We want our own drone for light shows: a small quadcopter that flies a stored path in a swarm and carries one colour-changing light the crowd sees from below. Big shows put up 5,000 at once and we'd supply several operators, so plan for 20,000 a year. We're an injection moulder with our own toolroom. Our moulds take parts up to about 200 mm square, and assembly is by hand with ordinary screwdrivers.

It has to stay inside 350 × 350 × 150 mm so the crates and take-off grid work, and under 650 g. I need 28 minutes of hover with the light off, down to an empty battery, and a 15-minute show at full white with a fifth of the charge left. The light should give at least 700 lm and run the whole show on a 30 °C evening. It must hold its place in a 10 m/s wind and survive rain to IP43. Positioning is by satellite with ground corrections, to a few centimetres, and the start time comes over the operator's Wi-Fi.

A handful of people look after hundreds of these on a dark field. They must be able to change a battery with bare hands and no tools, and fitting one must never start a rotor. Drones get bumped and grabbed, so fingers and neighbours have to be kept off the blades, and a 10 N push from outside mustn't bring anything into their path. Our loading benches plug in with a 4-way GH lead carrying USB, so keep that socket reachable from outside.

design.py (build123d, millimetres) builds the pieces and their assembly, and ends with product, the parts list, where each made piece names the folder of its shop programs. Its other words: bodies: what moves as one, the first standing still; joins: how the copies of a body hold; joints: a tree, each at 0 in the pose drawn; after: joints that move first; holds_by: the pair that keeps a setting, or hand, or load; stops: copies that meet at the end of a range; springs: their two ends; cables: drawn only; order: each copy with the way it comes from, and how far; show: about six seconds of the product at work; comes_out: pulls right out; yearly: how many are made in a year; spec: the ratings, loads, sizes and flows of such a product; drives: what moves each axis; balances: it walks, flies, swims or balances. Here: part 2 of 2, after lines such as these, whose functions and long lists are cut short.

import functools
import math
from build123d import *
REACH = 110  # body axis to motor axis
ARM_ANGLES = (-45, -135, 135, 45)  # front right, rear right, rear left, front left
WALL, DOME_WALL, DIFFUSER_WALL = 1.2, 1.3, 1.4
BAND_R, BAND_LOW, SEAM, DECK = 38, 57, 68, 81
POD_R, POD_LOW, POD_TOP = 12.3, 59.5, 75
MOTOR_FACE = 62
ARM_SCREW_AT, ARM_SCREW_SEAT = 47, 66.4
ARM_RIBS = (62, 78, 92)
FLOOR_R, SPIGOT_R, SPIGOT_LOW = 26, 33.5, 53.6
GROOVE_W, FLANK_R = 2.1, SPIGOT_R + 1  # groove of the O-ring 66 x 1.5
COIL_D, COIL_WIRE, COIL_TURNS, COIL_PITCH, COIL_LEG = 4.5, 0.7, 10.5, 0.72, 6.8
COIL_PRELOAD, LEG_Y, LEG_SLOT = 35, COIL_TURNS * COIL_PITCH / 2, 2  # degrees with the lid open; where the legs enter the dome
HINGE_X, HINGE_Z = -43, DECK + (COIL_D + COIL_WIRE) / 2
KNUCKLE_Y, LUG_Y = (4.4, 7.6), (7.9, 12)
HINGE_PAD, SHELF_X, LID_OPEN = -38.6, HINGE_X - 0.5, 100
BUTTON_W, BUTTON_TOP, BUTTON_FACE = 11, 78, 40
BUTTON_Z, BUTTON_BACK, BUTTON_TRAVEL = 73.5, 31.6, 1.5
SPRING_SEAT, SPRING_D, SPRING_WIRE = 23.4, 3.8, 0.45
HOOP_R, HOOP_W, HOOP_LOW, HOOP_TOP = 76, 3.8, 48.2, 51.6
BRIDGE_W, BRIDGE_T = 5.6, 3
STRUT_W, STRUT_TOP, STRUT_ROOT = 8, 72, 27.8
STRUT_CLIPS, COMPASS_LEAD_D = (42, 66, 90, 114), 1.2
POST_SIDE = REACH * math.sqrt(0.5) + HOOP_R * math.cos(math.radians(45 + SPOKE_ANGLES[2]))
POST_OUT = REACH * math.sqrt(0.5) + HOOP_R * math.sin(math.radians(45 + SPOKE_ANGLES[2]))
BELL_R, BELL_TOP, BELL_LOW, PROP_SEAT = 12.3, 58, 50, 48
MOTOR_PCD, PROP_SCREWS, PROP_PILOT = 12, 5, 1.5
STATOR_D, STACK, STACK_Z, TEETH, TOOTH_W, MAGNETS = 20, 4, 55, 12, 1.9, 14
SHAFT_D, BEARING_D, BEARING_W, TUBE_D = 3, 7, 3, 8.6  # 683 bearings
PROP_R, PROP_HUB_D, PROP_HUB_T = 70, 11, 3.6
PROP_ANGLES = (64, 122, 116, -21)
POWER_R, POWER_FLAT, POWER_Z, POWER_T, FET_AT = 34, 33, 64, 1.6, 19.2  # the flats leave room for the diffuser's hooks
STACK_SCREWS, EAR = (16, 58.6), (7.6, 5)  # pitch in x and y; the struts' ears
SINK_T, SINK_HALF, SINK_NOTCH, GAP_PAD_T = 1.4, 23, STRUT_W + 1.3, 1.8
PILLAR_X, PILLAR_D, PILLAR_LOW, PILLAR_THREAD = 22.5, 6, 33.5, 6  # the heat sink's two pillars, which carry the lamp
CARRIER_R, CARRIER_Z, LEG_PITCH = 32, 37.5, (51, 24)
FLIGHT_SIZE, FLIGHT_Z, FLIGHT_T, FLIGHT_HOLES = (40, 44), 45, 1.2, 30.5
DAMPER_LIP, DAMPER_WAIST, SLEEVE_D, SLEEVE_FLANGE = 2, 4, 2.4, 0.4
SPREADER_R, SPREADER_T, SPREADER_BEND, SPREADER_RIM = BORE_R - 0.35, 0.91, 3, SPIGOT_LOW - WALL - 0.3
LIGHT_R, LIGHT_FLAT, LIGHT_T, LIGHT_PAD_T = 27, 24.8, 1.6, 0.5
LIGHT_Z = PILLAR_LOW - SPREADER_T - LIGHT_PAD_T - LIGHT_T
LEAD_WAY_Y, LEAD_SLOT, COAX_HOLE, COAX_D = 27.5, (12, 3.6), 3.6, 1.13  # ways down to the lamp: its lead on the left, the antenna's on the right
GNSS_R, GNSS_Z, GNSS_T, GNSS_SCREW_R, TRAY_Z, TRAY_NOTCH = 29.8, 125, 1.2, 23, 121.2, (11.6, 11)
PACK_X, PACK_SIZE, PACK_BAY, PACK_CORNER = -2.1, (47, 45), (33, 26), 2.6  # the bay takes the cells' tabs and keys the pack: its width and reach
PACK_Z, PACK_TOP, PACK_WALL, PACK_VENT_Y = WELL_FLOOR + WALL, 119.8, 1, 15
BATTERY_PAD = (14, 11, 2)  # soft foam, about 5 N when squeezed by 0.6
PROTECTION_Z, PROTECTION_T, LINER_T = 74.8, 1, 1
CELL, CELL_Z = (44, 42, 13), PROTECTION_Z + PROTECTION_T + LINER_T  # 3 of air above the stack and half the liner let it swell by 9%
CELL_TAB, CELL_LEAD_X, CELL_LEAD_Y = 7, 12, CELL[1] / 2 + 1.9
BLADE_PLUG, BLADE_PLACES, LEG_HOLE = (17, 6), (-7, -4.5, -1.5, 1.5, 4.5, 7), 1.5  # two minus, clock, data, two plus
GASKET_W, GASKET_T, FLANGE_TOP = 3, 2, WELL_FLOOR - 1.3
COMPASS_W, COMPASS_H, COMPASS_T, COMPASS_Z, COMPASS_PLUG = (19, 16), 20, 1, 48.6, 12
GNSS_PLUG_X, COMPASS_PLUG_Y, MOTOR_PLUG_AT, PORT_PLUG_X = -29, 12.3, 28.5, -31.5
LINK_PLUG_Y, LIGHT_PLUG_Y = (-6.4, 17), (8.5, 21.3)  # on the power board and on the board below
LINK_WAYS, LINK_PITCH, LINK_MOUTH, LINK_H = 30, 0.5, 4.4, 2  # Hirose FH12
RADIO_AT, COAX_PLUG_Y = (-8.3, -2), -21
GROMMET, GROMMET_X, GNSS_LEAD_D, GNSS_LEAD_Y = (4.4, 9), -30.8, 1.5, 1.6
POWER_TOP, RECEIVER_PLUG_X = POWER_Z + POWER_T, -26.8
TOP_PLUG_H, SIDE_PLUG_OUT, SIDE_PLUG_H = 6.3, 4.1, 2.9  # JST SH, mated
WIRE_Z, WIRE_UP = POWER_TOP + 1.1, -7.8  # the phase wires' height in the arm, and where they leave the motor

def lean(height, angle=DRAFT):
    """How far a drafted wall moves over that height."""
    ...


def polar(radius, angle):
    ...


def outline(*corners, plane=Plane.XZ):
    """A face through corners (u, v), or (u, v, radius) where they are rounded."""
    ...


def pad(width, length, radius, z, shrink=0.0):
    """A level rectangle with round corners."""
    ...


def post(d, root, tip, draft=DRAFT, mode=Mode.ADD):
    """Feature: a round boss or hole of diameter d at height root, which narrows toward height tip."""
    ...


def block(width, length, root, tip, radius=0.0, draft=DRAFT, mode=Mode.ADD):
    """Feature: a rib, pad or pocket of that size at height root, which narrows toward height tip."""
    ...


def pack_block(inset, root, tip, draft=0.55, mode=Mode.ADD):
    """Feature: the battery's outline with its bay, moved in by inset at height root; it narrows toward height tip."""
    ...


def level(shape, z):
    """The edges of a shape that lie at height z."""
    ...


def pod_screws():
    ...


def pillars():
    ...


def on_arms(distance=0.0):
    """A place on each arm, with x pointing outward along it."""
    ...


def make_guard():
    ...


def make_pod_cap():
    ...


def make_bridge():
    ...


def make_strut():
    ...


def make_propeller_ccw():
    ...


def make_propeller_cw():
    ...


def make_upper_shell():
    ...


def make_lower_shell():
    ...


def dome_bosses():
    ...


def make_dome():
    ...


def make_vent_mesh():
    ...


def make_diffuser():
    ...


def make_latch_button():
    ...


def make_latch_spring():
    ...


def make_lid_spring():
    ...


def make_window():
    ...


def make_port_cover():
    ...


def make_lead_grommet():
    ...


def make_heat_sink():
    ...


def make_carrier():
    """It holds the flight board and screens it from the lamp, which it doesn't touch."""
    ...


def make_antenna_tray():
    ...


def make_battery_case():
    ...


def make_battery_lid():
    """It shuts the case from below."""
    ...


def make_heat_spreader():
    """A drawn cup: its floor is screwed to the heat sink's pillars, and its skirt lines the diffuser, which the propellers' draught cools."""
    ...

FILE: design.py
def make_light_pad():
    with BuildPart() as sheet:  # self-adhesive and glass-reinforced, 3 W/m K, 4 kV
        with BuildSketch():
            Circle(LIGHT_R + 0.5)
            Rectangle(3 * LIGHT_R, 2 * LIGHT_FLAT + 1, mode=Mode.INTERSECT)
            with Locations(*pillars()):
                Circle(1.6, mode=Mode.SUBTRACT)
        extrude(amount=LIGHT_PAD_T)
    return sheet.part


def make_plug_gasket():
    with BuildPart() as gasket:  # closed-cell, between the blade plug's flange and the well's floor
        with BuildSketch():
            RectangleRounded(*(side + 2 * GASKET_W for side in BLADE_PLUG), 2)
            RectangleRounded(*BLADE_PLUG, 0.8, mode=Mode.SUBTRACT)
        extrude(amount=GASKET_T)
    return gasket.part


def make_thermal_pad():
    with BuildPart() as sheet:  # one on each bridge
        extrude(pad(5, 22, 1, 0), GAP_PAD_T, (0, 0, 1))
    return sheet.part


def make_battery_pad():
    with BuildPart() as foam:
        extrude(pad(*BATTERY_PAD[:2], 2, 0), BATTERY_PAD[2], (0, 0, 1))
    return foam.part


def make_cell_liner():
    with BuildPart() as liner:
        extrude(pad(*CELL[:2], 1.5, 0), LINER_T, (0, 0, 1))
    return liner.part


def make_power_board():
    with BuildPart() as board:
        post(2 * POWER_R, 0, POWER_T, 0)
        block(3 * POWER_R, 2 * POWER_FLAT, 0, POWER_T, draft=0, mode=Mode.INTERSECT)
        with Locations(*pillars()):
            post(PILLAR_D + 0.6, 0, POWER_T, 0, Mode.SUBTRACT)
        with GridLocations(*STACK_SCREWS, 2, 2):
            post(2.2, 0, POWER_T, 0, Mode.SUBTRACT)
        with Locations(*blade_legs()):
            post(LEG_HOLE, 0, POWER_T, 0, Mode.SUBTRACT)
    return board.part


def make_flight_board():
    with BuildPart() as board:
        block(*FLIGHT_SIZE, 0, FLIGHT_T, 4, 0)
        with Locations(*pillars()):
            post(PILLAR_D + 2.4, 0, FLIGHT_T, 0, Mode.SUBTRACT)
        with GridLocations(FLIGHT_HOLES, FLIGHT_HOLES, 2, 2):
            post(DAMPER_WAIST, 0, FLIGHT_T, 0, Mode.SUBTRACT)
    return board.part


def make_light_board():
    with BuildPart() as board:
        post(2 * LIGHT_R, 0, LIGHT_T, 0)
        block(3 * LIGHT_R, 2 * LIGHT_FLAT, 0, LIGHT_T, draft=0, mode=Mode.INTERSECT)
        with Locations(*pillars()):
            post(2.2, 0, LIGHT_T, 0, Mode.SUBTRACT)
    return board.part


def make_gnss_board():
    with BuildPart() as board:
        post(2 * GNSS_R, 0, GNSS_T, 0)
        with Locations(*dome_bosses()):
            post(2.2, 0, GNSS_T, 0, Mode.SUBTRACT)
    return board.part


def make_protection_board():
    with BuildPart() as board:
        pack_block(PACK_WALL + 0.2, 0, PROTECTION_T, 0)
        with Locations(*blade_legs()):
            post(LEG_HOLE, 0, PROTECTION_T, 0, Mode.SUBTRACT)
    return board.part


def make_compass_board():
    foot, top = (width / 2 for width in COMPASS_W)
    with BuildPart() as board:
        extrude(outline((foot, 0), (top, COMPASS_H, 1), (-top, COMPASS_H, 1), (-foot, 0), plane=Plane.XY), COMPASS_T, (0, 0, 1))
    return board.part


# The bought motor, 2004 size, hanging as it is fitted
TUBE_LOW, BASE_LOW = BELL_LOW + 1.9, MOTOR_FACE - 2.8
BEARING_SEATS = (TUBE_LOW, MOTOR_FACE - BEARING_W)


def make_motor_base():
    with BuildPart() as base:
        post(2 * (POD_R - WALL) - 0.6, MOTOR_FACE, BASE_LOW, 0)
        post(TUBE_D, BASE_LOW, TUBE_LOW, 0)
        post(BEARING_D - 1, MOTOR_FACE, TUBE_LOW, 0, Mode.SUBTRACT)
        for z in BEARING_SEATS:
            post(BEARING_D, z, z + BEARING_W, 0, Mode.SUBTRACT)
        with PolarLocations(MOTOR_PCD / 2, 4, 45):
            post(2, MOTOR_FACE, BASE_LOW, 0, Mode.SUBTRACT)
        with PolarLocations(7.6, 3, -90, 270):
            block(3.6, 4.6, MOTOR_FACE, BASE_LOW, 1.5, 0, Mode.SUBTRACT)
    return base.part


def make_motor_stator():
    with BuildPart() as stator:
        with BuildSketch(Plane.XY.offset(STACK_Z)):
            Circle(STATOR_D / 2)
            Circle(STATOR_D / 2 - 0.7, mode=Mode.SUBTRACT)
            with PolarLocations(STATOR_D / 2, TEETH, 180 / TEETH):
                Rectangle(3, 1.2, mode=Mode.SUBTRACT)
            with PolarLocations(7.2, TEETH):
                Rectangle(4.6, TOOTH_W)
            Circle(TUBE_D / 2 + 1)
            Circle(TUBE_D / 2, mode=Mode.SUBTRACT)
        extrude(amount=STACK / 2, both=True)
    return stator.part


def make_motor_winding():
    with BuildPart() as coil:
        extrude(outline((5.5, 1.3), (9, 2.2), (9, -2.2), (5.5, -1.3), plane=Plane.XY.offset(STACK_Z)), STACK / 2 + 1.1, both=True)
        with Locations((7.2, 0, STACK_Z)):
            Box(5, TOOTH_W, STACK, mode=Mode.SUBTRACT)
    with BuildPart() as winding:
        post(12, STACK_Z + STACK / 2 + 0.3, STACK_Z + STACK / 2 + 0.9, 0)  # the links from coil to coil
        post(10, STACK_Z, BASE_LOW, 0, Mode.SUBTRACT)
        with PolarLocations(0, TEETH):
            add(coil.part)
    return winding.part


def make_motor_bell():
    with BuildPart() as bell:
        post(2 * BELL_R, BELL_LOW, BELL_TOP, 0)
        chamfer(level(bell, BELL_LOW), 0.6)
        seam = BELL_LOW + 1.5  # between the steel ring and its end cap
        revolve(outline((BELL_R + 0.1, seam - 0.3), (BELL_R - 0.25, seam), (BELL_R + 0.1, seam + 0.3)), Axis.Z, mode=Mode.SUBTRACT)
        chamfer(level(bell, BELL_TOP), 0.3)
        post(2 * BELL_R - 1.6, BELL_LOW + 1.2, BELL_TOP, 0, Mode.SUBTRACT)
        with PolarLocations(8.2, 6, 30):
            block(4, 5.4, BELL_LOW, BELL_LOW + 2, 1.4, 0, Mode.SUBTRACT)
        post(PROP_HUB_D - 1, PROP_SEAT, BELL_LOW, 0)
        post(SHAFT_D + 1.2, BELL_LOW, TUBE_LOW, 0)
        post(SHAFT_D, PROP_SEAT, MOTOR_FACE, 0)
        post(2.3, MOTOR_FACE, MOTOR_FACE + 0.65, 0)
        post(SHAFT_D, MOTOR_FACE + 0.65, MOTOR_FACE + 1.4, 0)
        post(PROP_PILOT, PROP_SEAT, PROP_SEAT - 2.5, 0)
        with Locations((0, PROP_SCREWS / 2), (0, -PROP_SCREWS / 2)):
            post(2, PROP_SEAT, BELL_LOW + 0.8, 0, Mode.SUBTRACT)
    return bell.part


def make_motor_magnets():
    with BuildPart() as magnets:
        with BuildSketch(Plane.XY.offset(STACK_Z)):
            Circle(BELL_R - 0.8)
            Circle(STATOR_D / 2 + 0.25, mode=Mode.SUBTRACT)
            with PolarLocations(STATOR_D / 2 + 0.6, MAGNETS):
                Rectangle(1.3, 0.9, mode=Mode.SUBTRACT)
        extrude(amount=STACK / 2 + 0.5, both=True)
    return magnets.part


def ring(outer, inner, height):
    with BuildPart() as part:
        post(outer, 0, height, 0)
        post(inner, 0, height, 0, Mode.SUBTRACT)
    return part.part


def make_bearing_outer_ring():
    return ring(BEARING_D, 4.5, BEARING_W)


def make_bearing_inner_ring():
    return ring(4.3, SHAFT_D, BEARING_W)


def make_motor_clip():
    return ring(4.3, 2.3, 0.6)


# Other bought parts
def make_cell():
    with BuildPart() as cell:
        block(*CELL[:2], -CELL[2] / 2, CELL[2] / 2, 1, 0)
        fillet(level(cell, CELL[2] / 2) + level(cell, -CELL[2] / 2), 0.8)
        with GridLocations(2 * CELL_TAB, 0, 2, 1):
            with Locations((0, CELL[1] / 2 + 1)):
                Box(5, 4, 0.3)
    return cell.part


def make_patch_antenna():
    with BuildPart() as patch:  # L2 patch below, L1 above
        block(25, 25, 0, 4, 3, 0)
        block(18, 18, 4, 8, 2, 0)
    return patch.part


def make_radio_antenna():
    with BuildPart() as antenna:
        post(3, 0, -0.4, 0)
        post(0.8, 0, -3, 0)
        post(3.5, -3, -20, 0)
        post(2.3, -3.6, -20, 0, Mode.SUBTRACT)
    return antenna.part


def make_pack_vent():
    with BuildPart() as membrane:
        post(8, 0, 0.3, 0)
    return membrane.part


def make_damper():
    with BuildPart() as damper:
        post(5.6, -DAMPER_LIP, 0, 0)
        post(DAMPER_WAIST, 0, FLIGHT_T, 0)
        post(5.6, FLIGHT_T, FLIGHT_T + DAMPER_LIP, 0)
        post(SLEEVE_D, -DAMPER_LIP, FLIGHT_T + DAMPER_LIP, 0, Mode.SUBTRACT)
    return damper.part


def make_damper_sleeve():
    top = FLIGHT_T + DAMPER_LIP
    with BuildPart() as sleeve:  # the screw tightens on it, not on the rubber
        post(SLEEVE_D, -DAMPER_LIP, top, 0)
        post(5, top, top + SLEEVE_FLANGE, 0)
        post(1.8, -DAMPER_LIP, top + SLEEVE_FLANGE, 0, Mode.SUBTRACT)
    return sleeve.part


def make_o_ring():
    with BuildPart() as seal:  # 66 x 1.5, as stretched on the spigot
        Torus(SPIGOT_R + 0.6, 0.75)
    return seal.part


def top_plug(ways):
    """A JST SH top-entry socket with its plug, standing on z = 0."""
    with BuildPart() as plug:
        block(ways + 2, 2.9, 0, 4.3, draft=0)
        block(ways + 1, 2.4, 4.3, TOP_PLUG_H, draft=0)
    return plug.part


def side_plug(ways):
    """A JST SH side-entry socket with its plug; the lead leaves toward -y."""
    with BuildPart() as plug:
        block(ways + 2, 4.2, 0, SIDE_PLUG_H, draft=0)
        with Locations((0, 1 - SIDE_PLUG_OUT)):
            block(ways + 1, 2, 0.3, SIDE_PLUG_H - 0.2, draft=0)
    return plug.part


def make_link_plug():
    with BuildPart() as socket:  # the flat cable leaves toward -y
        with Locations((0, 2.8 - LINK_MOUTH)):
            block(LINK_WAYS * LINK_PITCH + 4, 5.6, 0, LINK_H, draft=0)
    return socket.part


def make_light_plug():
    return side_plug(9)


def make_gnss_plug():
    return top_plug(6)


def make_receiver_plug():
    return top_plug(6)


def make_compass_plug():
    return side_plug(4)


def make_motor_plug():
    with BuildPart() as plug:  # the wires leave toward -y
        block(11, 5.6, 0, 2, draft=0)
        with Locations((0, -3.3)):
            block(8, 1, 0.2, 2, draft=0)
    return plug.part


def make_service_socket():
    with BuildPart() as socket:  # JST GH, open toward -y
        block(8.2, 4, 0, 4.2, draft=0)
        with Locations((0, -1)):
            block(6.4, 3.6, 0.8, 3.6, draft=0, mode=Mode.SUBTRACT)
    return socket.part


def blade_places():
    return [(x, 0) for x in BLADE_PLACES]


def blade_legs():
    return [(x, y) for x, _ in blade_places() for y in (-1.3, 1.3)]


def make_blade_plug():
    with BuildPart() as plug:
        block(*BLADE_PLUG, POWER_TOP, PACK_Z - 0.1, 0.8, 0)
        block(*(side + 2 * GASKET_W for side in BLADE_PLUG), POWER_TOP, FLANGE_TOP, 2, 0)
        with Locations(*blade_places()):
            block(0.6, 4, PACK_Z - 0.1, PROTECTION_Z - 0.7, draft=0)
        with Locations(*blade_legs()):
            block(0.6, 1.1, POWER_TOP, POWER_Z - 0.6, draft=0)
    return plug.part


def make_blade_socket():
    with BuildPart() as socket:
        block(BLADE_PLUG[0] + 1, BLADE_PLUG[1] + 1, PACK_Z + 0.1, PROTECTION_Z, 0.8, 0)
        with Locations(*blade_places()):
            block(0.6, 4.4, PACK_Z, PROTECTION_Z - 0.4, draft=0, mode=Mode.SUBTRACT)
        with Locations(*blade_legs()):
            block(0.6, 1.1, PROTECTION_Z, PROTECTION_Z + PROTECTION_T - 0.2, draft=0)
    return socket.part


def screw(d, length, head_d, head_h, point):
    """A pan head screw with a cross recess; the head bears on z = 0."""
    with BuildPart() as part:
        tip = (0.15, -length), (d / 2, point - length)
        revolve(outline((0, -length), *(tip if point else ((0.75, -length), (d / 2, 0.25 - length))), (d / 2, 0), (head_d / 2, 0), (head_d / 2, head_h, 0.7), (0, head_h)), Axis.Z)
        with Locations((0, 0, head_h)):
            for angle in (0, 90):
                Box(d, 0.4, head_h, rotation=(0, 0, angle), mode=Mode.SUBTRACT)
    return part.part


def tapping_screw(length):
    return screw(1.7, length, 3.2, 1.4, 1.35)


def make_motor_screw():
    return screw(2, 4, 4, 1.6, 0)


def make_lamp_screw():
    return screw(2, 8, 4, 1.6, 0)


def make_propeller_screw():
    return screw(2, 6, 4, 1.6, 0)


# Places
UP, DOWN, OVER = [0, 0, 1], [0, 0, -1], Rot(180, 0, 0)
PODS = on_arms(REACH)
ROTORS = [Pos(pod.position) * Rot(0, 0, angle) for pod, angle in zip(PODS, PROP_ANGLES)]
SIDES = [Rot(0, 0, 180), Rot(0, 0, 0)]  # right, left
COMPASS = Pos(0, POST_OUT + 1.8 - lean(COMPASS_Z - HOOP_LOW + BRIDGE_T + 1, 0.6), COMPASS_Z) * Rot(90.6, 0, 0)
COMPASS_SOCKET = Pos(0, COMPASS_PLUG, COMPASS_T) * Rot(0, 0, 180)


def grid(pitch, z):
    return [Pos(x * pitch[0] / 2, y * pitch[1] / 2, z) for x in (1, -1) for y in (1, -1)]


if __name__ == "__main__":
    guard, cap, bridge, strut, cell, damper = make_guard(), make_pod_cap(), make_bridge(), make_strut(), make_cell(), make_damper()
    base, stator, winding, bell, magnets = make_motor_base(), make_motor_stator(), make_motor_winding(), make_motor_bell(), make_motor_magnets()
    outer_ring, inner_ring, clip = make_bearing_outer_ring(), make_bearing_inner_ring(), make_motor_clip()
    ccw, cw, compass, motor_screw, propeller_screw = make_propeller_ccw(), make_propeller_cw(), make_compass_board(), make_motor_screw(), make_propeller_screw()
    link_plug, light_plug, compass_plug, motor_plug = make_link_plug(), make_light_plug(), make_compass_plug(), make_motor_plug()
    sleeve, gap_pad, mesh, lamp_screw = make_damper_sleeve(), make_thermal_pad(), make_vent_mesh(), make_lamp_screw()
    short, medium, long, guard_screw = (tapping_screw(length) for length in (6, 8, 10, 12))
    short_places = ([arm * Pos(0, 0, ARM_SCREW_SEAT) for arm in on_arms(ARM_SCREW_AT)] + grid(LEG_PITCH, BAND_LOW - 1.5)
                    + grid((2 * POST_OUT, 2 * POST_SIDE), HOOP_LOW - 1.4) + grid((2 * POST_SIDE, 2 * POST_OUT), HOOP_LOW - 1.15 * WALL))
    long_places = (grid(STACK_SCREWS, SEAM + SINK_T) + grid((FLIGHT_HOLES, FLIGHT_HOLES), FLIGHT_Z + FLIGHT_T + DAMPER_LIP + SLEEVE_FLANGE)
                   + [Pos(HINGE_X, side * (LUG_Y[1] - 0.02), HINGE_Z) * Rot(-90 * side, 0, 0) for side in (1, -1)])  # the last two are the lid's hinge
    link_places = [Pos(0, LINK_PLUG_Y[0], POWER_Z) * Rot(0, 180, 0), Pos(0, LINK_PLUG_Y[1], FLIGHT_Z + FLIGHT_T)]
    light_places = [Pos(0, y, z) * OVER for y, z in zip(LIGHT_PLUG_Y, (POWER_Z, LIGHT_Z))]
    compass_places = [side * Pos(0, COMPASS_PLUG_Y, POWER_TOP) * Rot(0, 0, 180) for side in SIDES] + [side * COMPASS * COMPASS_SOCKET for side in SIDES]
    assembly = Compound(children=[
        Location() * make_lower_shell(),  # Lower shell-1
        Location() * make_upper_shell(),  # Upper shell-1
        Location() * make_dome(),  # Dome-1
        Location() * make_diffuser(),  # Diffuser-1
        Location() * make_heat_sink(),  # Heat sink-1
        Location() * make_window(),  # Window-1
        Location() * make_port_cover(),  # Port cover-1
        Location((GROMMET_X, 0, 0)) * make_lead_grommet(),  # Lead grommet-1
        Location() * make_latch_button(),  # Latch button-1
        Location((SPRING_SEAT, 0, BUTTON_Z), (0, 90, 0)) * make_latch_spring(),  # Latch spring-1
        Location((HINGE_X, 0, HINGE_Z), (90, 0, 0)) * make_lid_spring(),  # Lid spring-1
        Location((0, 0, SPIGOT_LOW + GROOVE_W / 2)) * make_o_ring(),  # O-ring-1
        *[side * mesh for side in SIDES],  # Vent mesh
        *[pod * guard for pod in PODS],  # Guard
        *[pod * cap for pod in PODS],  # Pod cap
        *[Pos(x, 0, 0) * bridge for x in (POST_OUT, -POST_OUT)],  # Bridge
        *[side * strut for side in SIDES],  # Strut
        *[side * COMPASS * compass for side in SIDES],  # Compass board
        *[pod * base for pod in PODS],  # Motor base
        *[pod * stator for pod in PODS],  # Motor stator
        *[pod * winding for pod in PODS],  # Motor winding
        *[pod * Pos(0, 0, z) * outer_ring for pod in PODS for z in BEARING_SEATS],  # Bearing outer ring
        *[pod * Pos(0, 0, z) * inner_ring for pod in PODS for z in BEARING_SEATS],  # Bearing inner ring
        *[rotor * bell for rotor in ROTORS],  # Motor bell
        *[rotor * magnets for rotor in ROTORS],  # Motor magnets
        *[rotor * Pos(0, 0, MOTOR_FACE) * clip for rotor in ROTORS],  # Motor clip
        *[rotor * ccw for rotor in ROTORS[0::2]],  # Propeller CCW
        *[rotor * cw for rotor in ROTORS[1::2]],  # Propeller CW
        Location((0, 0, POWER_Z)) * make_power_board(),  # Power board-1
        *[arm * Pos(0, 0, SEAM - GAP_PAD_T) * gap_pad for arm in on_arms(FET_AT)],  # Thermal pad
        Location((0, 0, FLANGE_TOP)) * make_plug_gasket(),  # Plug gasket-1
        Location() * make_carrier(),  # Carrier-1
        Location((0, 0, FLIGHT_Z)) * make_flight_board(),  # Flight board-1
        *[place * damper for place in grid((FLIGHT_HOLES, FLIGHT_HOLES), FLIGHT_Z)],  # Damper
        *[place * sleeve for place in grid((FLIGHT_HOLES, FLIGHT_HOLES), FLIGHT_Z)],  # Damper sleeve
        Location() * make_heat_spreader(),  # Heat spreader-1
        Location((0, 0, LIGHT_Z + LIGHT_T)) * make_light_pad(),  # Light pad-1
        Location((0, 0, LIGHT_Z)) * make_light_board(),  # Light board-1
        Location((0, 0, LIGHT_Z)) * make_radio_antenna(),  # Radio antenna-1
        Location((0, 0, GNSS_Z)) * make_gnss_board(),  # GNSS board-1
        Location((0, 0, GNSS_Z + GNSS_T)) * make_patch_antenna(),  # Patch antenna-1
        Location() * make_antenna_tray(),  # Antenna tray-1
        Location((0, 0, TRAY_Z - BATTERY_PAD[2])) * make_battery_pad(),  # Battery pad-1
        Location() * make_battery_case(),  # Battery case-1
        Location() * make_battery_lid(),  # Battery lid-1
        Location((PACK_X, PACK_VENT_Y, PACK_TOP)) * make_pack_vent(),  # Pack vent-1
        Location((0, 0, PROTECTION_Z)) * make_protection_board(),  # Protection board-1
        Location((PACK_X, 0, CELL_Z - LINER_T)) * make_cell_liner(),  # Cell liner-1
        *[Location((PACK_X, 0, CELL_Z + (i + 0.5) * CELL[2]), (0, 180 * i, 0)) * cell for i in range(3)],  # Cell
        Location() * make_blade_plug(),  # Blade plug-1
        Location() * make_blade_socket(),  # Blade socket-1
        *[arm * Location((0, 0, POWER_TOP), (0, 0, 90)) * motor_plug for arm in on_arms(MOTOR_PLUG_AT)],  # Motor plug
        *[place * link_plug for place in link_places],  # Link plug
        *[place * light_plug for place in light_places],  # Light plug
        *[place * compass_plug for place in compass_places],  # Compass plug
        Location((GNSS_PLUG_X, 0, POWER_TOP), (0, 0, 90)) * make_gnss_plug(),  # GNSS plug-1
        Location((RECEIVER_PLUG_X, 0, GNSS_Z), (180, 0, -90)) * make_receiver_plug(),  # Receiver plug-1
        Location((PORT_PLUG_X, 0, POWER_Z), (180, 0, -90)) * make_service_socket(),  # Service socket-1
        *[pod * Pos(*polar(MOTOR_PCD / 2, 45 + 90 * i), MOTOR_FACE + WALL) * motor_screw for pod in PODS for i in range(4)],  # Motor screw
        *[rotor * Pos(0, y * PROP_SCREWS / 2, PROP_SEAT - PROP_HUB_T) * OVER * propeller_screw for rotor in ROTORS for y in (1, -1)],  # Propeller screw
        *[pod * Pos(*at, POD_TOP + WALL) * guard_screw for pod in PODS for at in pod_screws()],  # Guard screw
        *[place * OVER * short for place in short_places],  # Short screw
        *[Pos(*at, GNSS_Z - 1.5) * OVER * medium for at in dome_bosses()],  # Medium screw
        *[Pos(*at, LIGHT_Z) * OVER * lamp_screw for at in pillars()],  # Lamp screw
        *[place * long for place in long_places],  # Long screw
    ])


def copies(name, first, last=None):
    return [f"{name}-{i}" for i in (range(first, last + 1) if last else range(1, first + 1))]


def made(name, material, finish, **more):
    return {name: {"folder": name.lower().replace(" ", "_"), "material": material, "finish": finish, **more}}


def bought(name, what, material, finish, grams, **more):
    return {name: {"bought": what, "material": material, "finish": finish, "grams": grams, **more}}


def tapped(x, y, start, end):
    return {"male": False, "d": 2, "pitch": 0.4, "from": [x, y, start], "to": [x, y, end]}


def lead(d, finish, body, place, *points):
    """A cable on one body, through (point, direction) pairs that are given in that place."""
    plane = Plane(place)
    at = lambda p: [round(v, 2) for v in plane.from_local_coords(Vector(p))]
    way = lambda w: [round(v, 3) for v in plane.from_local_coords(Vector(w)) - plane.origin]
    return {"d": d, "finish": finish, "through": [[body, at(p), way(w)] for p, w in points]}


def cores(count):
    """Place and colour of each core in a JST SH plug."""
    return [(i - (count - 1) / 2, f"{('red', 'black', 'yellow', 'white', 'blue')[i % 5]} rubber") for i in range(count)]


def phase_wire(arm, lane, aside, finish):
    """From the motor up through the pod's floor, along the arm and round its screw boss to the plug."""
    inward, y = (-1, 0, 0), 1.5 * lane
    return lead(1.2, finish, "frame", arm, ((REACH + WIRE_UP, y, MOTOR_FACE), UP), ((REACH + WIRE_UP - 4.7, y, WIRE_Z), inward), ((ARM_RIBS[0] - 1, y, WIRE_Z), inward),
                ((ARM_SCREW_AT + 1.5, aside, WIRE_Z), inward), ((ARM_SCREW_AT - 1.5, aside, WIRE_Z), inward), ((MOTOR_PLUG_AT + 3.8, 2 * lane, WIRE_Z), inward))


def compass_lead(side, x):
    """One of two twisted pairs, which are pressed between the ribs under the strut."""
    end, out, z = (COMPASS * COMPASS_SOCKET * Pos(0, -SIDE_PLUG_OUT, SIDE_PLUG_H / 2)).position, (0, 1, 0), STRUT_TOP - WALL - COMPASS_LEAD_D / 2 - 0.2
    return lead(COMPASS_LEAD_D, "white rubber", "frame", side * Pos(x, 0, 0), ((0, COMPASS_PLUG_Y + SIDE_PLUG_OUT, POWER_TOP + SIDE_PLUG_H / 2), out), ((0, STRUT_ROOT, SEAM + 1), out),
                ((0, STRUT_CLIPS[0] - 4, z), out), ((0, end.Y - 5.2, z), out), (end, DOWN))


def link_strand(x):
    out, back, top = (0, -1, 0), (0, 1, 0), FLIGHT_Z + FLIGHT_T
    return lead(0.3, "white plastic", "frame", Pos(x, 0, 0), ((0, LINK_PLUG_Y[0] - LINK_MOUTH, POWER_Z - LINK_H / 2), out), ((0, 5 - FLOOR_R, BAND_LOW + 0.5), (0, -1, -0.6)),
                ((0, 3 - CARRIER_R, SPIGOT_LOW - 0.5), DOWN), ((0, 7 - CARRIER_R, top + 4.6), back), ((0, 4, top + 4.6), back), ((0, LINK_PLUG_Y[1] - LINK_MOUTH, top + LINK_H / 2), back))


def light_core(x, finish):
    """One core from the power board down through carrier and spreader, and in a loop to the socket under the light board."""
    upper, lower = (y + SIDE_PLUG_OUT for y in LIGHT_PLUG_Y)
    return lead(0.7, finish, "frame", Pos(x, 0, 0), ((0, upper, POWER_Z - SIDE_PLUG_H / 2), (0, 1, 0)), ((0, upper + 5, BAND_LOW), DOWN), ((0, upper + 10, SPIGOT_LOW - 1.5), (0, 1, 0)),
                ((0, LEAD_WAY_Y, FLIGHT_Z), DOWN), ((0, LEAD_WAY_Y, PILLAR_LOW - SPREADER_T), DOWN), ((0, LEAD_WAY_Y + 2.5, LIGHT_Z - 1.5), DOWN), ((0, lower, LIGHT_Z - SIDE_PLUG_H / 2), (0, -1, 0.3)))

def coax():
    """From the radio's U.FL socket round the flight board's edge, down to the U.FL socket under the light board."""
    x, y, top = RADIO_AT[0] - 2, RADIO_AT[1] - 5.5, FLIGHT_Z + FLIGHT_T + 2.6
    return lead(COAX_D, "grey rubber", "frame", Location(), ((x, y, top), (0, -1, 0)), ((x, 4 - LEAD_WAY_Y, top), (0, -1, 0)), ((x / 2, -LEAD_WAY_Y, FLIGHT_Z - 0.5), (1, 0, -0.3)),
                ((0, -LEAD_WAY_Y, CARRIER_Z + WALL), DOWN), ((0, -LEAD_WAY_Y, PILLAR_LOW - SPREADER_T), DOWN), ((0, COAX_PLUG_Y - 1.5, LIGHT_Z - 1.8), (0, 1, 0)))


def gnss_half(side, finish):
    """Three twisted cores through the deck and, with a loop for the hinge behind the battery, up to the receiver; the loop hangs free"""
    y = GNSS_LEAD_Y * side
    return {"d": GNSS_LEAD_D, "finish": finish, "through": [
        ["frame", [GNSS_PLUG_X, -y, POWER_TOP + TOP_PLUG_H], UP], ["frame", [GROMMET_X, -y, DECK - 3], UP], ["frame", [GROMMET_X, -y, DECK + 1.2], UP],
        ["frame", [GROMMET_X + side, 0, DECK + 5.5], [0, side, 1]],  # the halves cross, so that each pin meets the pin of its number
        ["frame", [GROMMET_X + 1, 10 * side, DECK + 8], [0, side, 0]], ["lid", [GROMMET_X + 2, 18 * side, DECK + 17], UP],
        ["lid", [GROMMET_X + 2, 10 * side, TRAY_Z - 12], [0, -side, 0]], ["lid", [RECEIVER_PLUG_X, y, GNSS_Z - TOP_PLUG_H], UP]]}


def cell_lead(d, finish, start, end, bow=0):
    """Down the pack's bay, clear of the cells, from (x, z) to (x, z); with a bow, it first steps aside to the lower end's x."""
    bend = [((end[0], CELL_LEAD_Y, start[1] - 10), DOWN)] if bow else []
    return lead(d, finish, "battery", Pos(PACK_X, 0, 0), ((start[0], CELL_LEAD_Y, start[1]), (bow, 0, -1)), *bend, ((end[0], CELL_LEAD_Y, end[1]), DOWN))


def motor(i):
    rings = copies("Bearing outer ring", 2 * i - 1, 2 * i) + copies("Bearing inner ring", 2 * i - 1, 2 * i)
    return [f"Motor {part}-{i}" for part in ("base", "stator", "winding", "bell", "magnets", "clip")] + rings


def put(names, way=None, travel=30, **more):
    return {"put": [names] if isinstance(names, str) else names, **({"from": way, "travel": travel} if way else {}), **more}


MOTOR = "brushless outrunner motor 2004, 1800 KV, 11.4 V 8 A for 10 s, shaft 3"
WHITE, MILKY, DARK, GREEN = "#f2f1ec plastic", "#dfe0df plastic", "#26262a plastic", "green"
ROTOR_NAMES = ("front right rotor", "rear right rotor", "rear left rotor", "front left rotor")
PROPELLERS = ("Propeller CCW-1", "Propeller CW-1", "Propeller CCW-2", "Propeller CW-2")
TABS, PADS = [CELL_Z + (i + 0.5) * CELL[2] for i in range(3)], PROTECTION_Z + PROTECTION_T
ON_TOP = ["Blade plug-1", "GNSS plug-1", *copies("Motor plug", 4), *copies("Compass plug", 2)]
ON_UNDERSIDE = ["Link plug-1", "Light plug-1", "Service socket-1"]
spin = lambda degrees: {name: degrees * (-1) ** i for i, name in enumerate(ROTOR_NAMES)}

product = {
    "name": "Light show swarm quadcopter",
    "yearly": 20000,
    "pieces": {
        **made("Lower shell", "PC-ABS", WHITE), **made("Upper shell", "PC-ABS", WHITE), **made("Dome", "PC", MILKY), **made("Diffuser", "PC", "#d2d3d2 plastic"),
        **made("Guard", "PC", WHITE), **made("Pod cap", "PC-ABS", WHITE), **made("Bridge", "PC-ABS", WHITE), **made("Strut", "PC-ABS", WHITE),
        **made("Propeller CCW", "PA6-GF30", WHITE), **made("Propeller CW", "PA6-GF30", WHITE),
        **made("Latch button", "PC-ABS", WHITE), **made("Window", "PC", "#101012 plastic"), **made("Port cover", "silicone", "white rubber"),
        **made("Lead grommet", "silicone", "black rubber"), **made("Heat sink", "aluminium A380", "aluminium"), **made("Heat spreader", "aluminium 1050-H14", "aluminium"),
        **made("Latch spring", "stainless steel 304", "stainless steel"), **made("Lid spring", "stainless spring steel 301", "stainless steel", flexible=True),
        **made("Carrier", "PC-ABS V0", WHITE), **made("Antenna tray", "PC-ABS", DARK),
        **made("Battery case", "PC-ABS V0", "#4a3c30 plastic"), **made("Battery lid", "PC-ABS V0", "#4a3c30 plastic"),
        **made("Thermal pad", "silicone", "blue rubber"), **made("Battery pad", "foam", "black foam"), **made("Cell liner", "foam", "black foam"),
        **made("Light pad", "silicone", "grey rubber"), **made("Plug gasket", "foam", "black foam"),
        **made("Power board", "FR4", GREEN), **made("Flight board", "FR4", GREEN), **made("Light board", "FR4", "white"),
        **made("GNSS board", "FR4", GREEN), **made("Compass board", "FR4", GREEN), **made("Protection board", "FR4", GREEN),
        **bought("Motor base", MOTOR, "aluminium 7075", "black anodised", 2.4, threads=[tapped(*polar(MOTOR_PCD / 2, 45 + 90 * i), MOTOR_FACE, BASE_LOW) for i in range(4)]),
        **bought("Motor stator", MOTOR, "silicon steel", "steel", 3.8), **bought("Motor winding", MOTOR, "copper", "copper", 3.2),
        **bought("Motor bell", MOTOR, "aluminium and steel", "stainless steel", 5.2, threads=[tapped(0, y * PROP_SCREWS / 2, PROP_SEAT, BELL_LOW + 0.8) for y in (1, -1)]),
        **bought("Motor magnets", MOTOR, "NdFeB", "nickel", 2.6), **bought("Motor clip", MOTOR, "stainless steel", "stainless steel", 0.05),
        **bought("Bearing outer ring", MOTOR, "stainless steel", "stainless steel", 0.3), **bought("Bearing inner ring", MOTOR, "stainless steel", "stainless steel", 0.15),
        **bought("Cell", "lithium polymer pouch cell 134442, 3.8 V, 3000 mAh, 8 C peak", "lithium polymer", "aluminium", 49),  # 475 Wh a litre, 233 Wh a kilogram
        **bought("Pack vent", "self-adhesive vent membrane 8 x 0.3, ePTFE on PET fleece", "PET", WHITE, 0.02),
        **bought("Vent mesh", "self-adhesive water-repellent vent mesh 29 x 6, 40 um", "PET", "#4a3c30 plastic", 0.02),
        **bought("Radio antenna", "surface-mount helical antenna 2.4 GHz, 3.5 x 20", "phosphor bronze", "nickel", 0.3),
        **bought("Patch antenna", "stacked ceramic GNSS patch antenna L1 L2, 25 x 25 x 8", "ceramic", "#c9b79a plastic", 17),
        **bought("Damper", "anti-vibration grommet for a 4 mm hole, 5.6 x 5.2", "silicone", "blue rubber", 0.1),
        **bought("Damper sleeve", "flanged spacer sleeve 2.4 x 1.8 x 5.2", "brass", "brass", 0.14),
        **bought("Blade plug", "sealed battery blade connector plug with flange, 6 blades, 30 A", "PA6 and brass", DARK, 2),
        **bought("Blade socket", "battery blade connector socket, 6 ways, 30 A", "PA6 and bronze", DARK, 1.3),
        **bought("Motor plug", "low-profile locking wire-to-board connector, 3 ways, 2.0 pitch, 6.5 A", "PA6 and brass", DARK, 0.25),
        **bought("Link plug", "Hirose FH12 flip-lock flat cable connector, 30 ways, 0.5 A", "PA6 and brass", WHITE, 0.35),
        **bought("Light plug", "JST SH side-entry connector, 9 ways, 1 A", "PA6 and brass", WHITE, 0.2),
        **bought("GNSS plug", "JST SH top-entry connector, 6 ways, 1 A", "PA6 and brass", WHITE, 0.15),
        **bought("Receiver plug", "JST SH top-entry connector, 6 ways, 1 A", "PA6 and brass", WHITE, 0.15),
        **bought("Compass plug", "JST SH side-entry connector, 4 ways, 1 A", "PA6 and brass", WHITE, 0.1),
        **bought("Service socket", "JST GH side-entry socket, 4 ways, for USB", "PA6 and brass", WHITE, 0.15),
        "O-ring": {"bought": "ORING 66x1.5", "material": "silicone"},
        "Motor screw": {"bought": "ISO7045 M2x4", "finish": "stainless steel"},  # all M2 screws come with a locking patch
        "Lamp screw": {"bought": "ISO7045 M2x8", "finish": "stainless steel"},
        "Propeller screw": {"bought": "ISO7045 M2x6", "finish": "stainless steel"},
        **{f"{name} screw": {"bought": f"TAPPING 1.7x{length}", "finish": "stainless steel"} for name, length in (("Short", 6), ("Medium", 8), ("Long", 10), ("Guard", 12))},
    },
    "bodies": {
        "frame": ["Lower shell-1"],
        **{name: [f"Motor bell-{i}", f"Motor magnets-{i}", f"Motor clip-{i}", propeller, *copies("Bearing inner ring", 2 * i - 1, 2 * i), *copies("Propeller screw", 2 * i - 1, 2 * i)]
           for i, (name, propeller) in enumerate(zip(ROTOR_NAMES, PROPELLERS), 1)},
        "lid": ["Dome-1", "GNSS board-1", "Patch antenna-1", "Receiver plug-1", "Antenna tray-1", "Battery pad-1", *copies("Medium screw", 3), *copies("Long screw", 9, 10), *copies("Vent mesh", 2)],
        "button": ["Latch button-1"],
        "battery": ["Battery case-1", "Battery lid-1", "Protection board-1", "Blade socket-1", "Cell liner-1", "Pack vent-1", *copies("Cell", 3)],
    },
    "joins": [
        ["Window-1", "Lower shell-1", "glue"], ["Port cover-1", "Service socket-1", "press"], ["Diffuser-1", "Lower shell-1", "snap"], ["Lead grommet-1", "Upper shell-1", "snap"],
        *[[name, "Heat sink-1", "glue"] for name in copies("Thermal pad", 4)],  # pads, gasket, meshes, liner and cells are stuck with adhesive film
        ["Battery pad-1", "Antenna tray-1", "glue"], ["Plug gasket-1", "Blade plug-1", "glue"], ["Pack vent-1", "Battery case-1", "glue"],
        ["Light pad-1", "Heat spreader-1", "glue"], ["Light board-1", "Light pad-1", "glue"], *[[name, "Dome-1", "glue"] for name in copies("Vent mesh", 2)],
        *[[name, "Upper shell-1", "snap"] for name in copies("Pod cap", 4)],
        *[[f"Compass board-{i}", f"Strut-{i}", "glue"] for i in (1, 2)],
        *[[f"Compass plug-{i + 2}", f"Compass board-{i}", "solder"] for i in (1, 2)],
        *[[name, "Power board-1", "solder"] for name in ON_TOP + ON_UNDERSIDE],
        ["Link plug-2", "Flight board-1", "solder"], ["Radio antenna-1", "Light board-1", "solder"],
        ["Light plug-2", "Light board-1", "solder"], ["Receiver plug-1", "GNSS board-1", "solder"], ["Patch antenna-1", "GNSS board-1", "solder"],
        ["Blade socket-1", "Protection board-1", "solder"], ["Cell liner-1", "Protection board-1", "glue"],
        ["Cell-1", "Cell liner-1", "glue"], ["Cell-2", "Cell-1", "glue"], ["Cell-3", "Cell-2", "glue"], ["Protection board-1", "Battery lid-1", "glue"],
        ["Blade socket-1", "Battery lid-1", "glue"], ["Battery lid-1", "Battery case-1", "weld"],  # a battery maker solders the pack and shuts it with sealant and an ultrasonic weld
    ],
    "joints": [
        *[{"name": name, "type": "hinge", "on": "frame", "moves": name, "at": [*polar(REACH, angle), STACK_Z], "axis": UP} for name, angle in zip(ROTOR_NAMES, ARM_ANGLES)],
        {"name": "latch", "type": "slide", "on": "frame", "moves": "button", "at": [BUTTON_FACE, 0, BUTTON_Z], "axis": [-1, 0, 0], "range": [0, BUTTON_TRAVEL]},
        {"name": "lid", "type": "hinge", "on": "frame", "moves": "lid", "at": [HINGE_X, 0, HINGE_Z], "axis": [0, -1, 0], "range": [0, LID_OPEN],
         "after": {"latch": BUTTON_TRAVEL}, "holds_by": ["Latch button-1", "Dome-1"]},
        {"name": "battery", "type": "slide", "on": "frame", "moves": "battery", "at": [0, 0, PACK_Z], "axis": UP, "range": [0, 45], "comes_out": True,
         "holds_by": "hand",  # only while it is lifted out; seated, the blades' grip and the shut lid's foam pad hold it
         "after": {"latch": BUTTON_TRAVEL, "lid": LID_OPEN}},
    ],
    "stops": [
        {"joint": "latch", "at": 0, "between": ["Latch button-1", "Upper shell-1"]}, {"joint": "latch", "at": BUTTON_TRAVEL, "between": ["Latch button-1", "Upper shell-1"]},
        {"joint": "lid", "at": 0, "between": ["Dome-1", "Upper shell-1"]}, {"joint": "lid", "at": LID_OPEN, "between": ["Dome-1", "Upper shell-1"]},
        {"joint": "battery", "at": 0, "between": ["Battery lid-1", "Upper shell-1"]},
    ],
    "springs": [
        {"copy": "Latch spring-1", "from": ["frame", [SPRING_SEAT, 0, BUTTON_Z]], "to": ["button", [BUTTON_BACK, 0, BUTTON_Z]]},
        {"copy": "Lid spring-1", "from": ["frame", [HINGE_X + COIL_LEG, -LEG_Y, HINGE_Z - COIL_D / 2]],
         "to": ["lid", [HINGE_X + COIL_LEG, LEG_Y, HINGE_Z + COIL_D / 2]]},
    ],
    # Direct drive at 5.3 mN m an ampere: 14 mN m and 1.3 N of thrust at 10,000 rpm in hover; the controller allows 28 mN m and 2.7 N at 14,500 rpm.
    # A motor loses 3 W in hover and 12 W at that limit, to its own propeller's draught.
    "drives": [{"joint": name, "by": [f"Motor stator-{i}", f"Motor bell-{i}"], "rated": 0.014, "peak": 0.028, "speed": 14500 * 6} for i, name in enumerate(ROTOR_NAMES, 1)],
    "balances": True,
    # Rails
    #   VBAT 11.4 V, 6.4 A in hover and 23 A at most (the light dims at full thrust): three cells, 25 A fuse, the pack's two switches, blade connector, power board.
    #   VGATE 11.4 V and the speed controllers' 3.3 V: both are off until the ARM line is high, so a pack that is seated starts no motor.
    #   3.9 V, 1 A: step-down converter on the power board, for the flight board and the GNSS board, whose own 3.3 V regulators stay cool on so low a rail.
    #   3.3 V of the struts' compasses: a regulator of its own, and a 50 mA resettable fuse for each.
    # Loads
    #   Motors: four sensorless N-channel bridges with gate drivers; each has a shunt, by which its controller limits it to 5.7 A. Three 24 AWG wires in each arm, to a 6.5 A plug.
    #   Light, 1.2 A: four drivers and a thermistor on the light board; nine-core lead from a 2 A fuse on the power board.
    #     Full white leaves 7.5 W of heat. Skirt and diffuser pass 0.13 W/K and pillars and grilles 0.04, so the board runs 45 K over the air.
    #     It dims above 85 C there, or above 80 C at the inertial units' own sensors. A pull-down keeps each colour dark unless the flight processor drives it.
    #   Two inertial units, barometer, Wi-Fi: on the flight board; a flat cable of 30 ways, whose loop lets the carrier hang 40 below the frame for plugging.
    #   Wi-Fi antenna: it hangs under the lamp, below all metal, on a coaxial lead.
    #   RTK receiver, its antenna amplifier and the first compass: on the GNSS board; six-core lead through a grommet, pin for pin; 58 long above it, where the open lid needs 54.
    #   Second and third compass: four-core leads under the struts, each on a bus of its own.
    #   Pack: its gauge reports each cell's volts, the current and the temperature over two blades. In flight it only warns, and the aircraft lands; a short circuit still trips it.
    #   Stop: the flight processor, its watchdog's reset or the radio's own kill output takes ARM low, which cuts gate drivers and speed controllers. On command the pack opens VBAT.
    "cables": [
        *[phase_wire(arm, *wire) for arm in on_arms() for wire in ((-1, -3.9, "red rubber"), (0, 3.8, "black rubber"), (1, 5.2, "yellow rubber"))],
        *[compass_lead(side, x * COMPASS_LEAD_D / 2) for side in SIDES for x in (1, -1)],
        *[link_strand(x * LINK_WAYS * LINK_PITCH / 2) for x in (-1, 0, 1)],
        *[light_core(*core) for core in cores(9)], coax(),
        *[gnss_half(side, finish) for side, finish in ((1, "red rubber"), (-1, "black rubber"))],
        cell_lead(2, "black rubber", (-CELL_TAB, TABS[0]), (-CELL_TAB, PADS)), cell_lead(2, "red rubber", (CELL_TAB, TABS[2]), (CELL_LEAD_X, PADS), 1),
        cell_lead(1.5, "nickel", (CELL_TAB, TABS[1]), (CELL_TAB, TABS[0])), cell_lead(1.5, "nickel", (-CELL_TAB, TABS[2]), (-CELL_TAB, TABS[1])),
        cell_lead(0.8, "blue rubber", (CELL_TAB, TABS[0]), (CELL_TAB, PADS)), cell_lead(0.8, "yellow rubber", (-CELL_TAB, TABS[1]), (-CELL_LEAD_X, PADS), -1),
    ],
    "order": [
        put("Lower shell-1"), put("Window-1", path=[[-5, 0, 0], [0, 0, 25]]),
        *[put(motor(i), DOWN) for i in (1, 2, 3, 4)], put(copies("Motor screw", 16), UP),
        {"group": "power", "steps": [put("Power board-1"), put(ON_TOP, UP, 15), put(ON_UNDERSIDE, DOWN, 15), put("Plug gasket-1", UP, 15)]}, put("@power", UP),
        *[step for i, way in ((1, 1), (2, -1)) for step in (
            {"group": f"compass {i}", "steps": [put(f"Compass board-{i}"), put(f"Compass plug-{i + 2}", [0, way, 0], 10)]},
            {"group": f"strut {i}", "steps": [put(f"Strut-{i}"), put(f"@compass {i}", [0, way, 0], 10) | {"path": [[0, 4 * way, 0], [0, 0, -30]]}]}, put(f"@strut {i}", UP, 40))],
        {"group": "cooling", "steps": [put("Heat sink-1"), put(copies("Thermal pad", 4), DOWN, 45)]}, put("@cooling", UP, 45), put(copies("Long screw", 4), UP),
        {"group": "deck", "steps": [put("Upper shell-1"), put("Latch button-1", DOWN), put("Latch spring-1", DOWN)]}, put("@deck", UP, 40),
        put("Lead grommet-1", UP, 10),  # the GNSS lead was plugged to the power board before the deck, and its free plug came up through the hole
        put(copies("Short screw", 4), DOWN), put("O-ring-1", DOWN, 40),
        {"group": "controller", "steps": [put("Flight board-1"), put("Link plug-2", UP, 10), put(copies("Damper", 4), UP, 10), put(copies("Damper sleeve", 4), UP, 10)]},
        {"group": "carrier", "steps": [put("Carrier-1"), put("@controller", UP), put(copies("Long screw", 5, 8), UP)]}, put("@carrier", DOWN, 40), put(copies("Short screw", 5, 8), DOWN, 40),
        {"group": "light", "steps": [put("Light board-1"), put(["Light plug-2", "Radio antenna-1"], DOWN, 10)]},
        {"group": "lamp", "steps": [put("Heat spreader-1"), put("Light pad-1", DOWN, 10), put("@light", DOWN, 10)]}, put("@lamp", DOWN), put(copies("Lamp screw", 2), DOWN),
        put("Diffuser-1", DOWN, 70),  # the lamp's lead and the antenna's are first plugged from below
        put(list(PROPELLERS), DOWN), put(copies("Propeller screw", 8), DOWN),
        *[put(f"Guard-{i}", path=[[0, 0, 2], [*polar(95, angle), 0]]) for i, angle in enumerate(ARM_ANGLES, 1)], put(copies("Guard screw", 12), UP),
        put(copies("Bridge", 2), DOWN, 60), put(copies("Short screw", 9, 16), DOWN), put(copies("Pod cap", 4), UP),
        {"group": "protection", "steps": [put("Protection board-1"), put("Blade socket-1", DOWN, 10), put("Cell liner-1", UP, 10), *[put(name, UP) for name in copies("Cell", 3)]]},
        {"group": "pack", "steps": [put("Battery lid-1"), put("@protection", UP, 10), put("Battery case-1", UP, 50), put("Pack vent-1", UP, 10)]}, put("@pack", UP, 45),
        {"group": "receiver", "steps": [put("GNSS board-1"), put("Patch antenna-1", UP, 10), put("Receiver plug-1", DOWN, 10)]},
        {"group": "dome", "steps": [put("Dome-1"), *[put(f"Vent mesh-{i}", path=[[0, 6 * way, 0], [0, 0, -30]]) for i, way in ((1, 1), (2, -1))],
                                    put("@receiver", DOWN, 60), put("Antenna tray-1", DOWN, 60), put(copies("Medium screw", 3), DOWN, 60), put("Battery pad-1", DOWN, 50)]},
        put("Lid spring-1", UP), put("@dome", UP, 60, aside={"Latch button-1": [-BUTTON_TRAVEL, 0, 0]}), put("Long screw-9", [0, 1, 0]), put("Long screw-10", [0, -1, 0]),
        put("Port cover-1", [-1, 0, 0], 15),  # last, the lid is opened and the GNSS lead is plugged into the receiver
    ],
    "show": [
        {"move": {"latch": BUTTON_TRAVEL}, "seconds": 0.3}, {"move": {"lid": LID_OPEN}, "seconds": 0.7}, {"move": {"lid": 0}, "seconds": 0.7}, {"move": {"latch": 0}, "seconds": 0.3},
        {"light": True, "seconds": 0.5}, {"move": spin(360), "seconds": 1}, {"move": spin(3240), "seconds": 3, "steady": True},
    ],
    # At full white and with a fifth in reserve it flies 19 minutes, where a show takes 15.
    "spec": {"size": [314, 314, 134], "grams": 550, "volts": 11.4, "watts": 73, "ip": 43, "run_hours": 0.467},
}
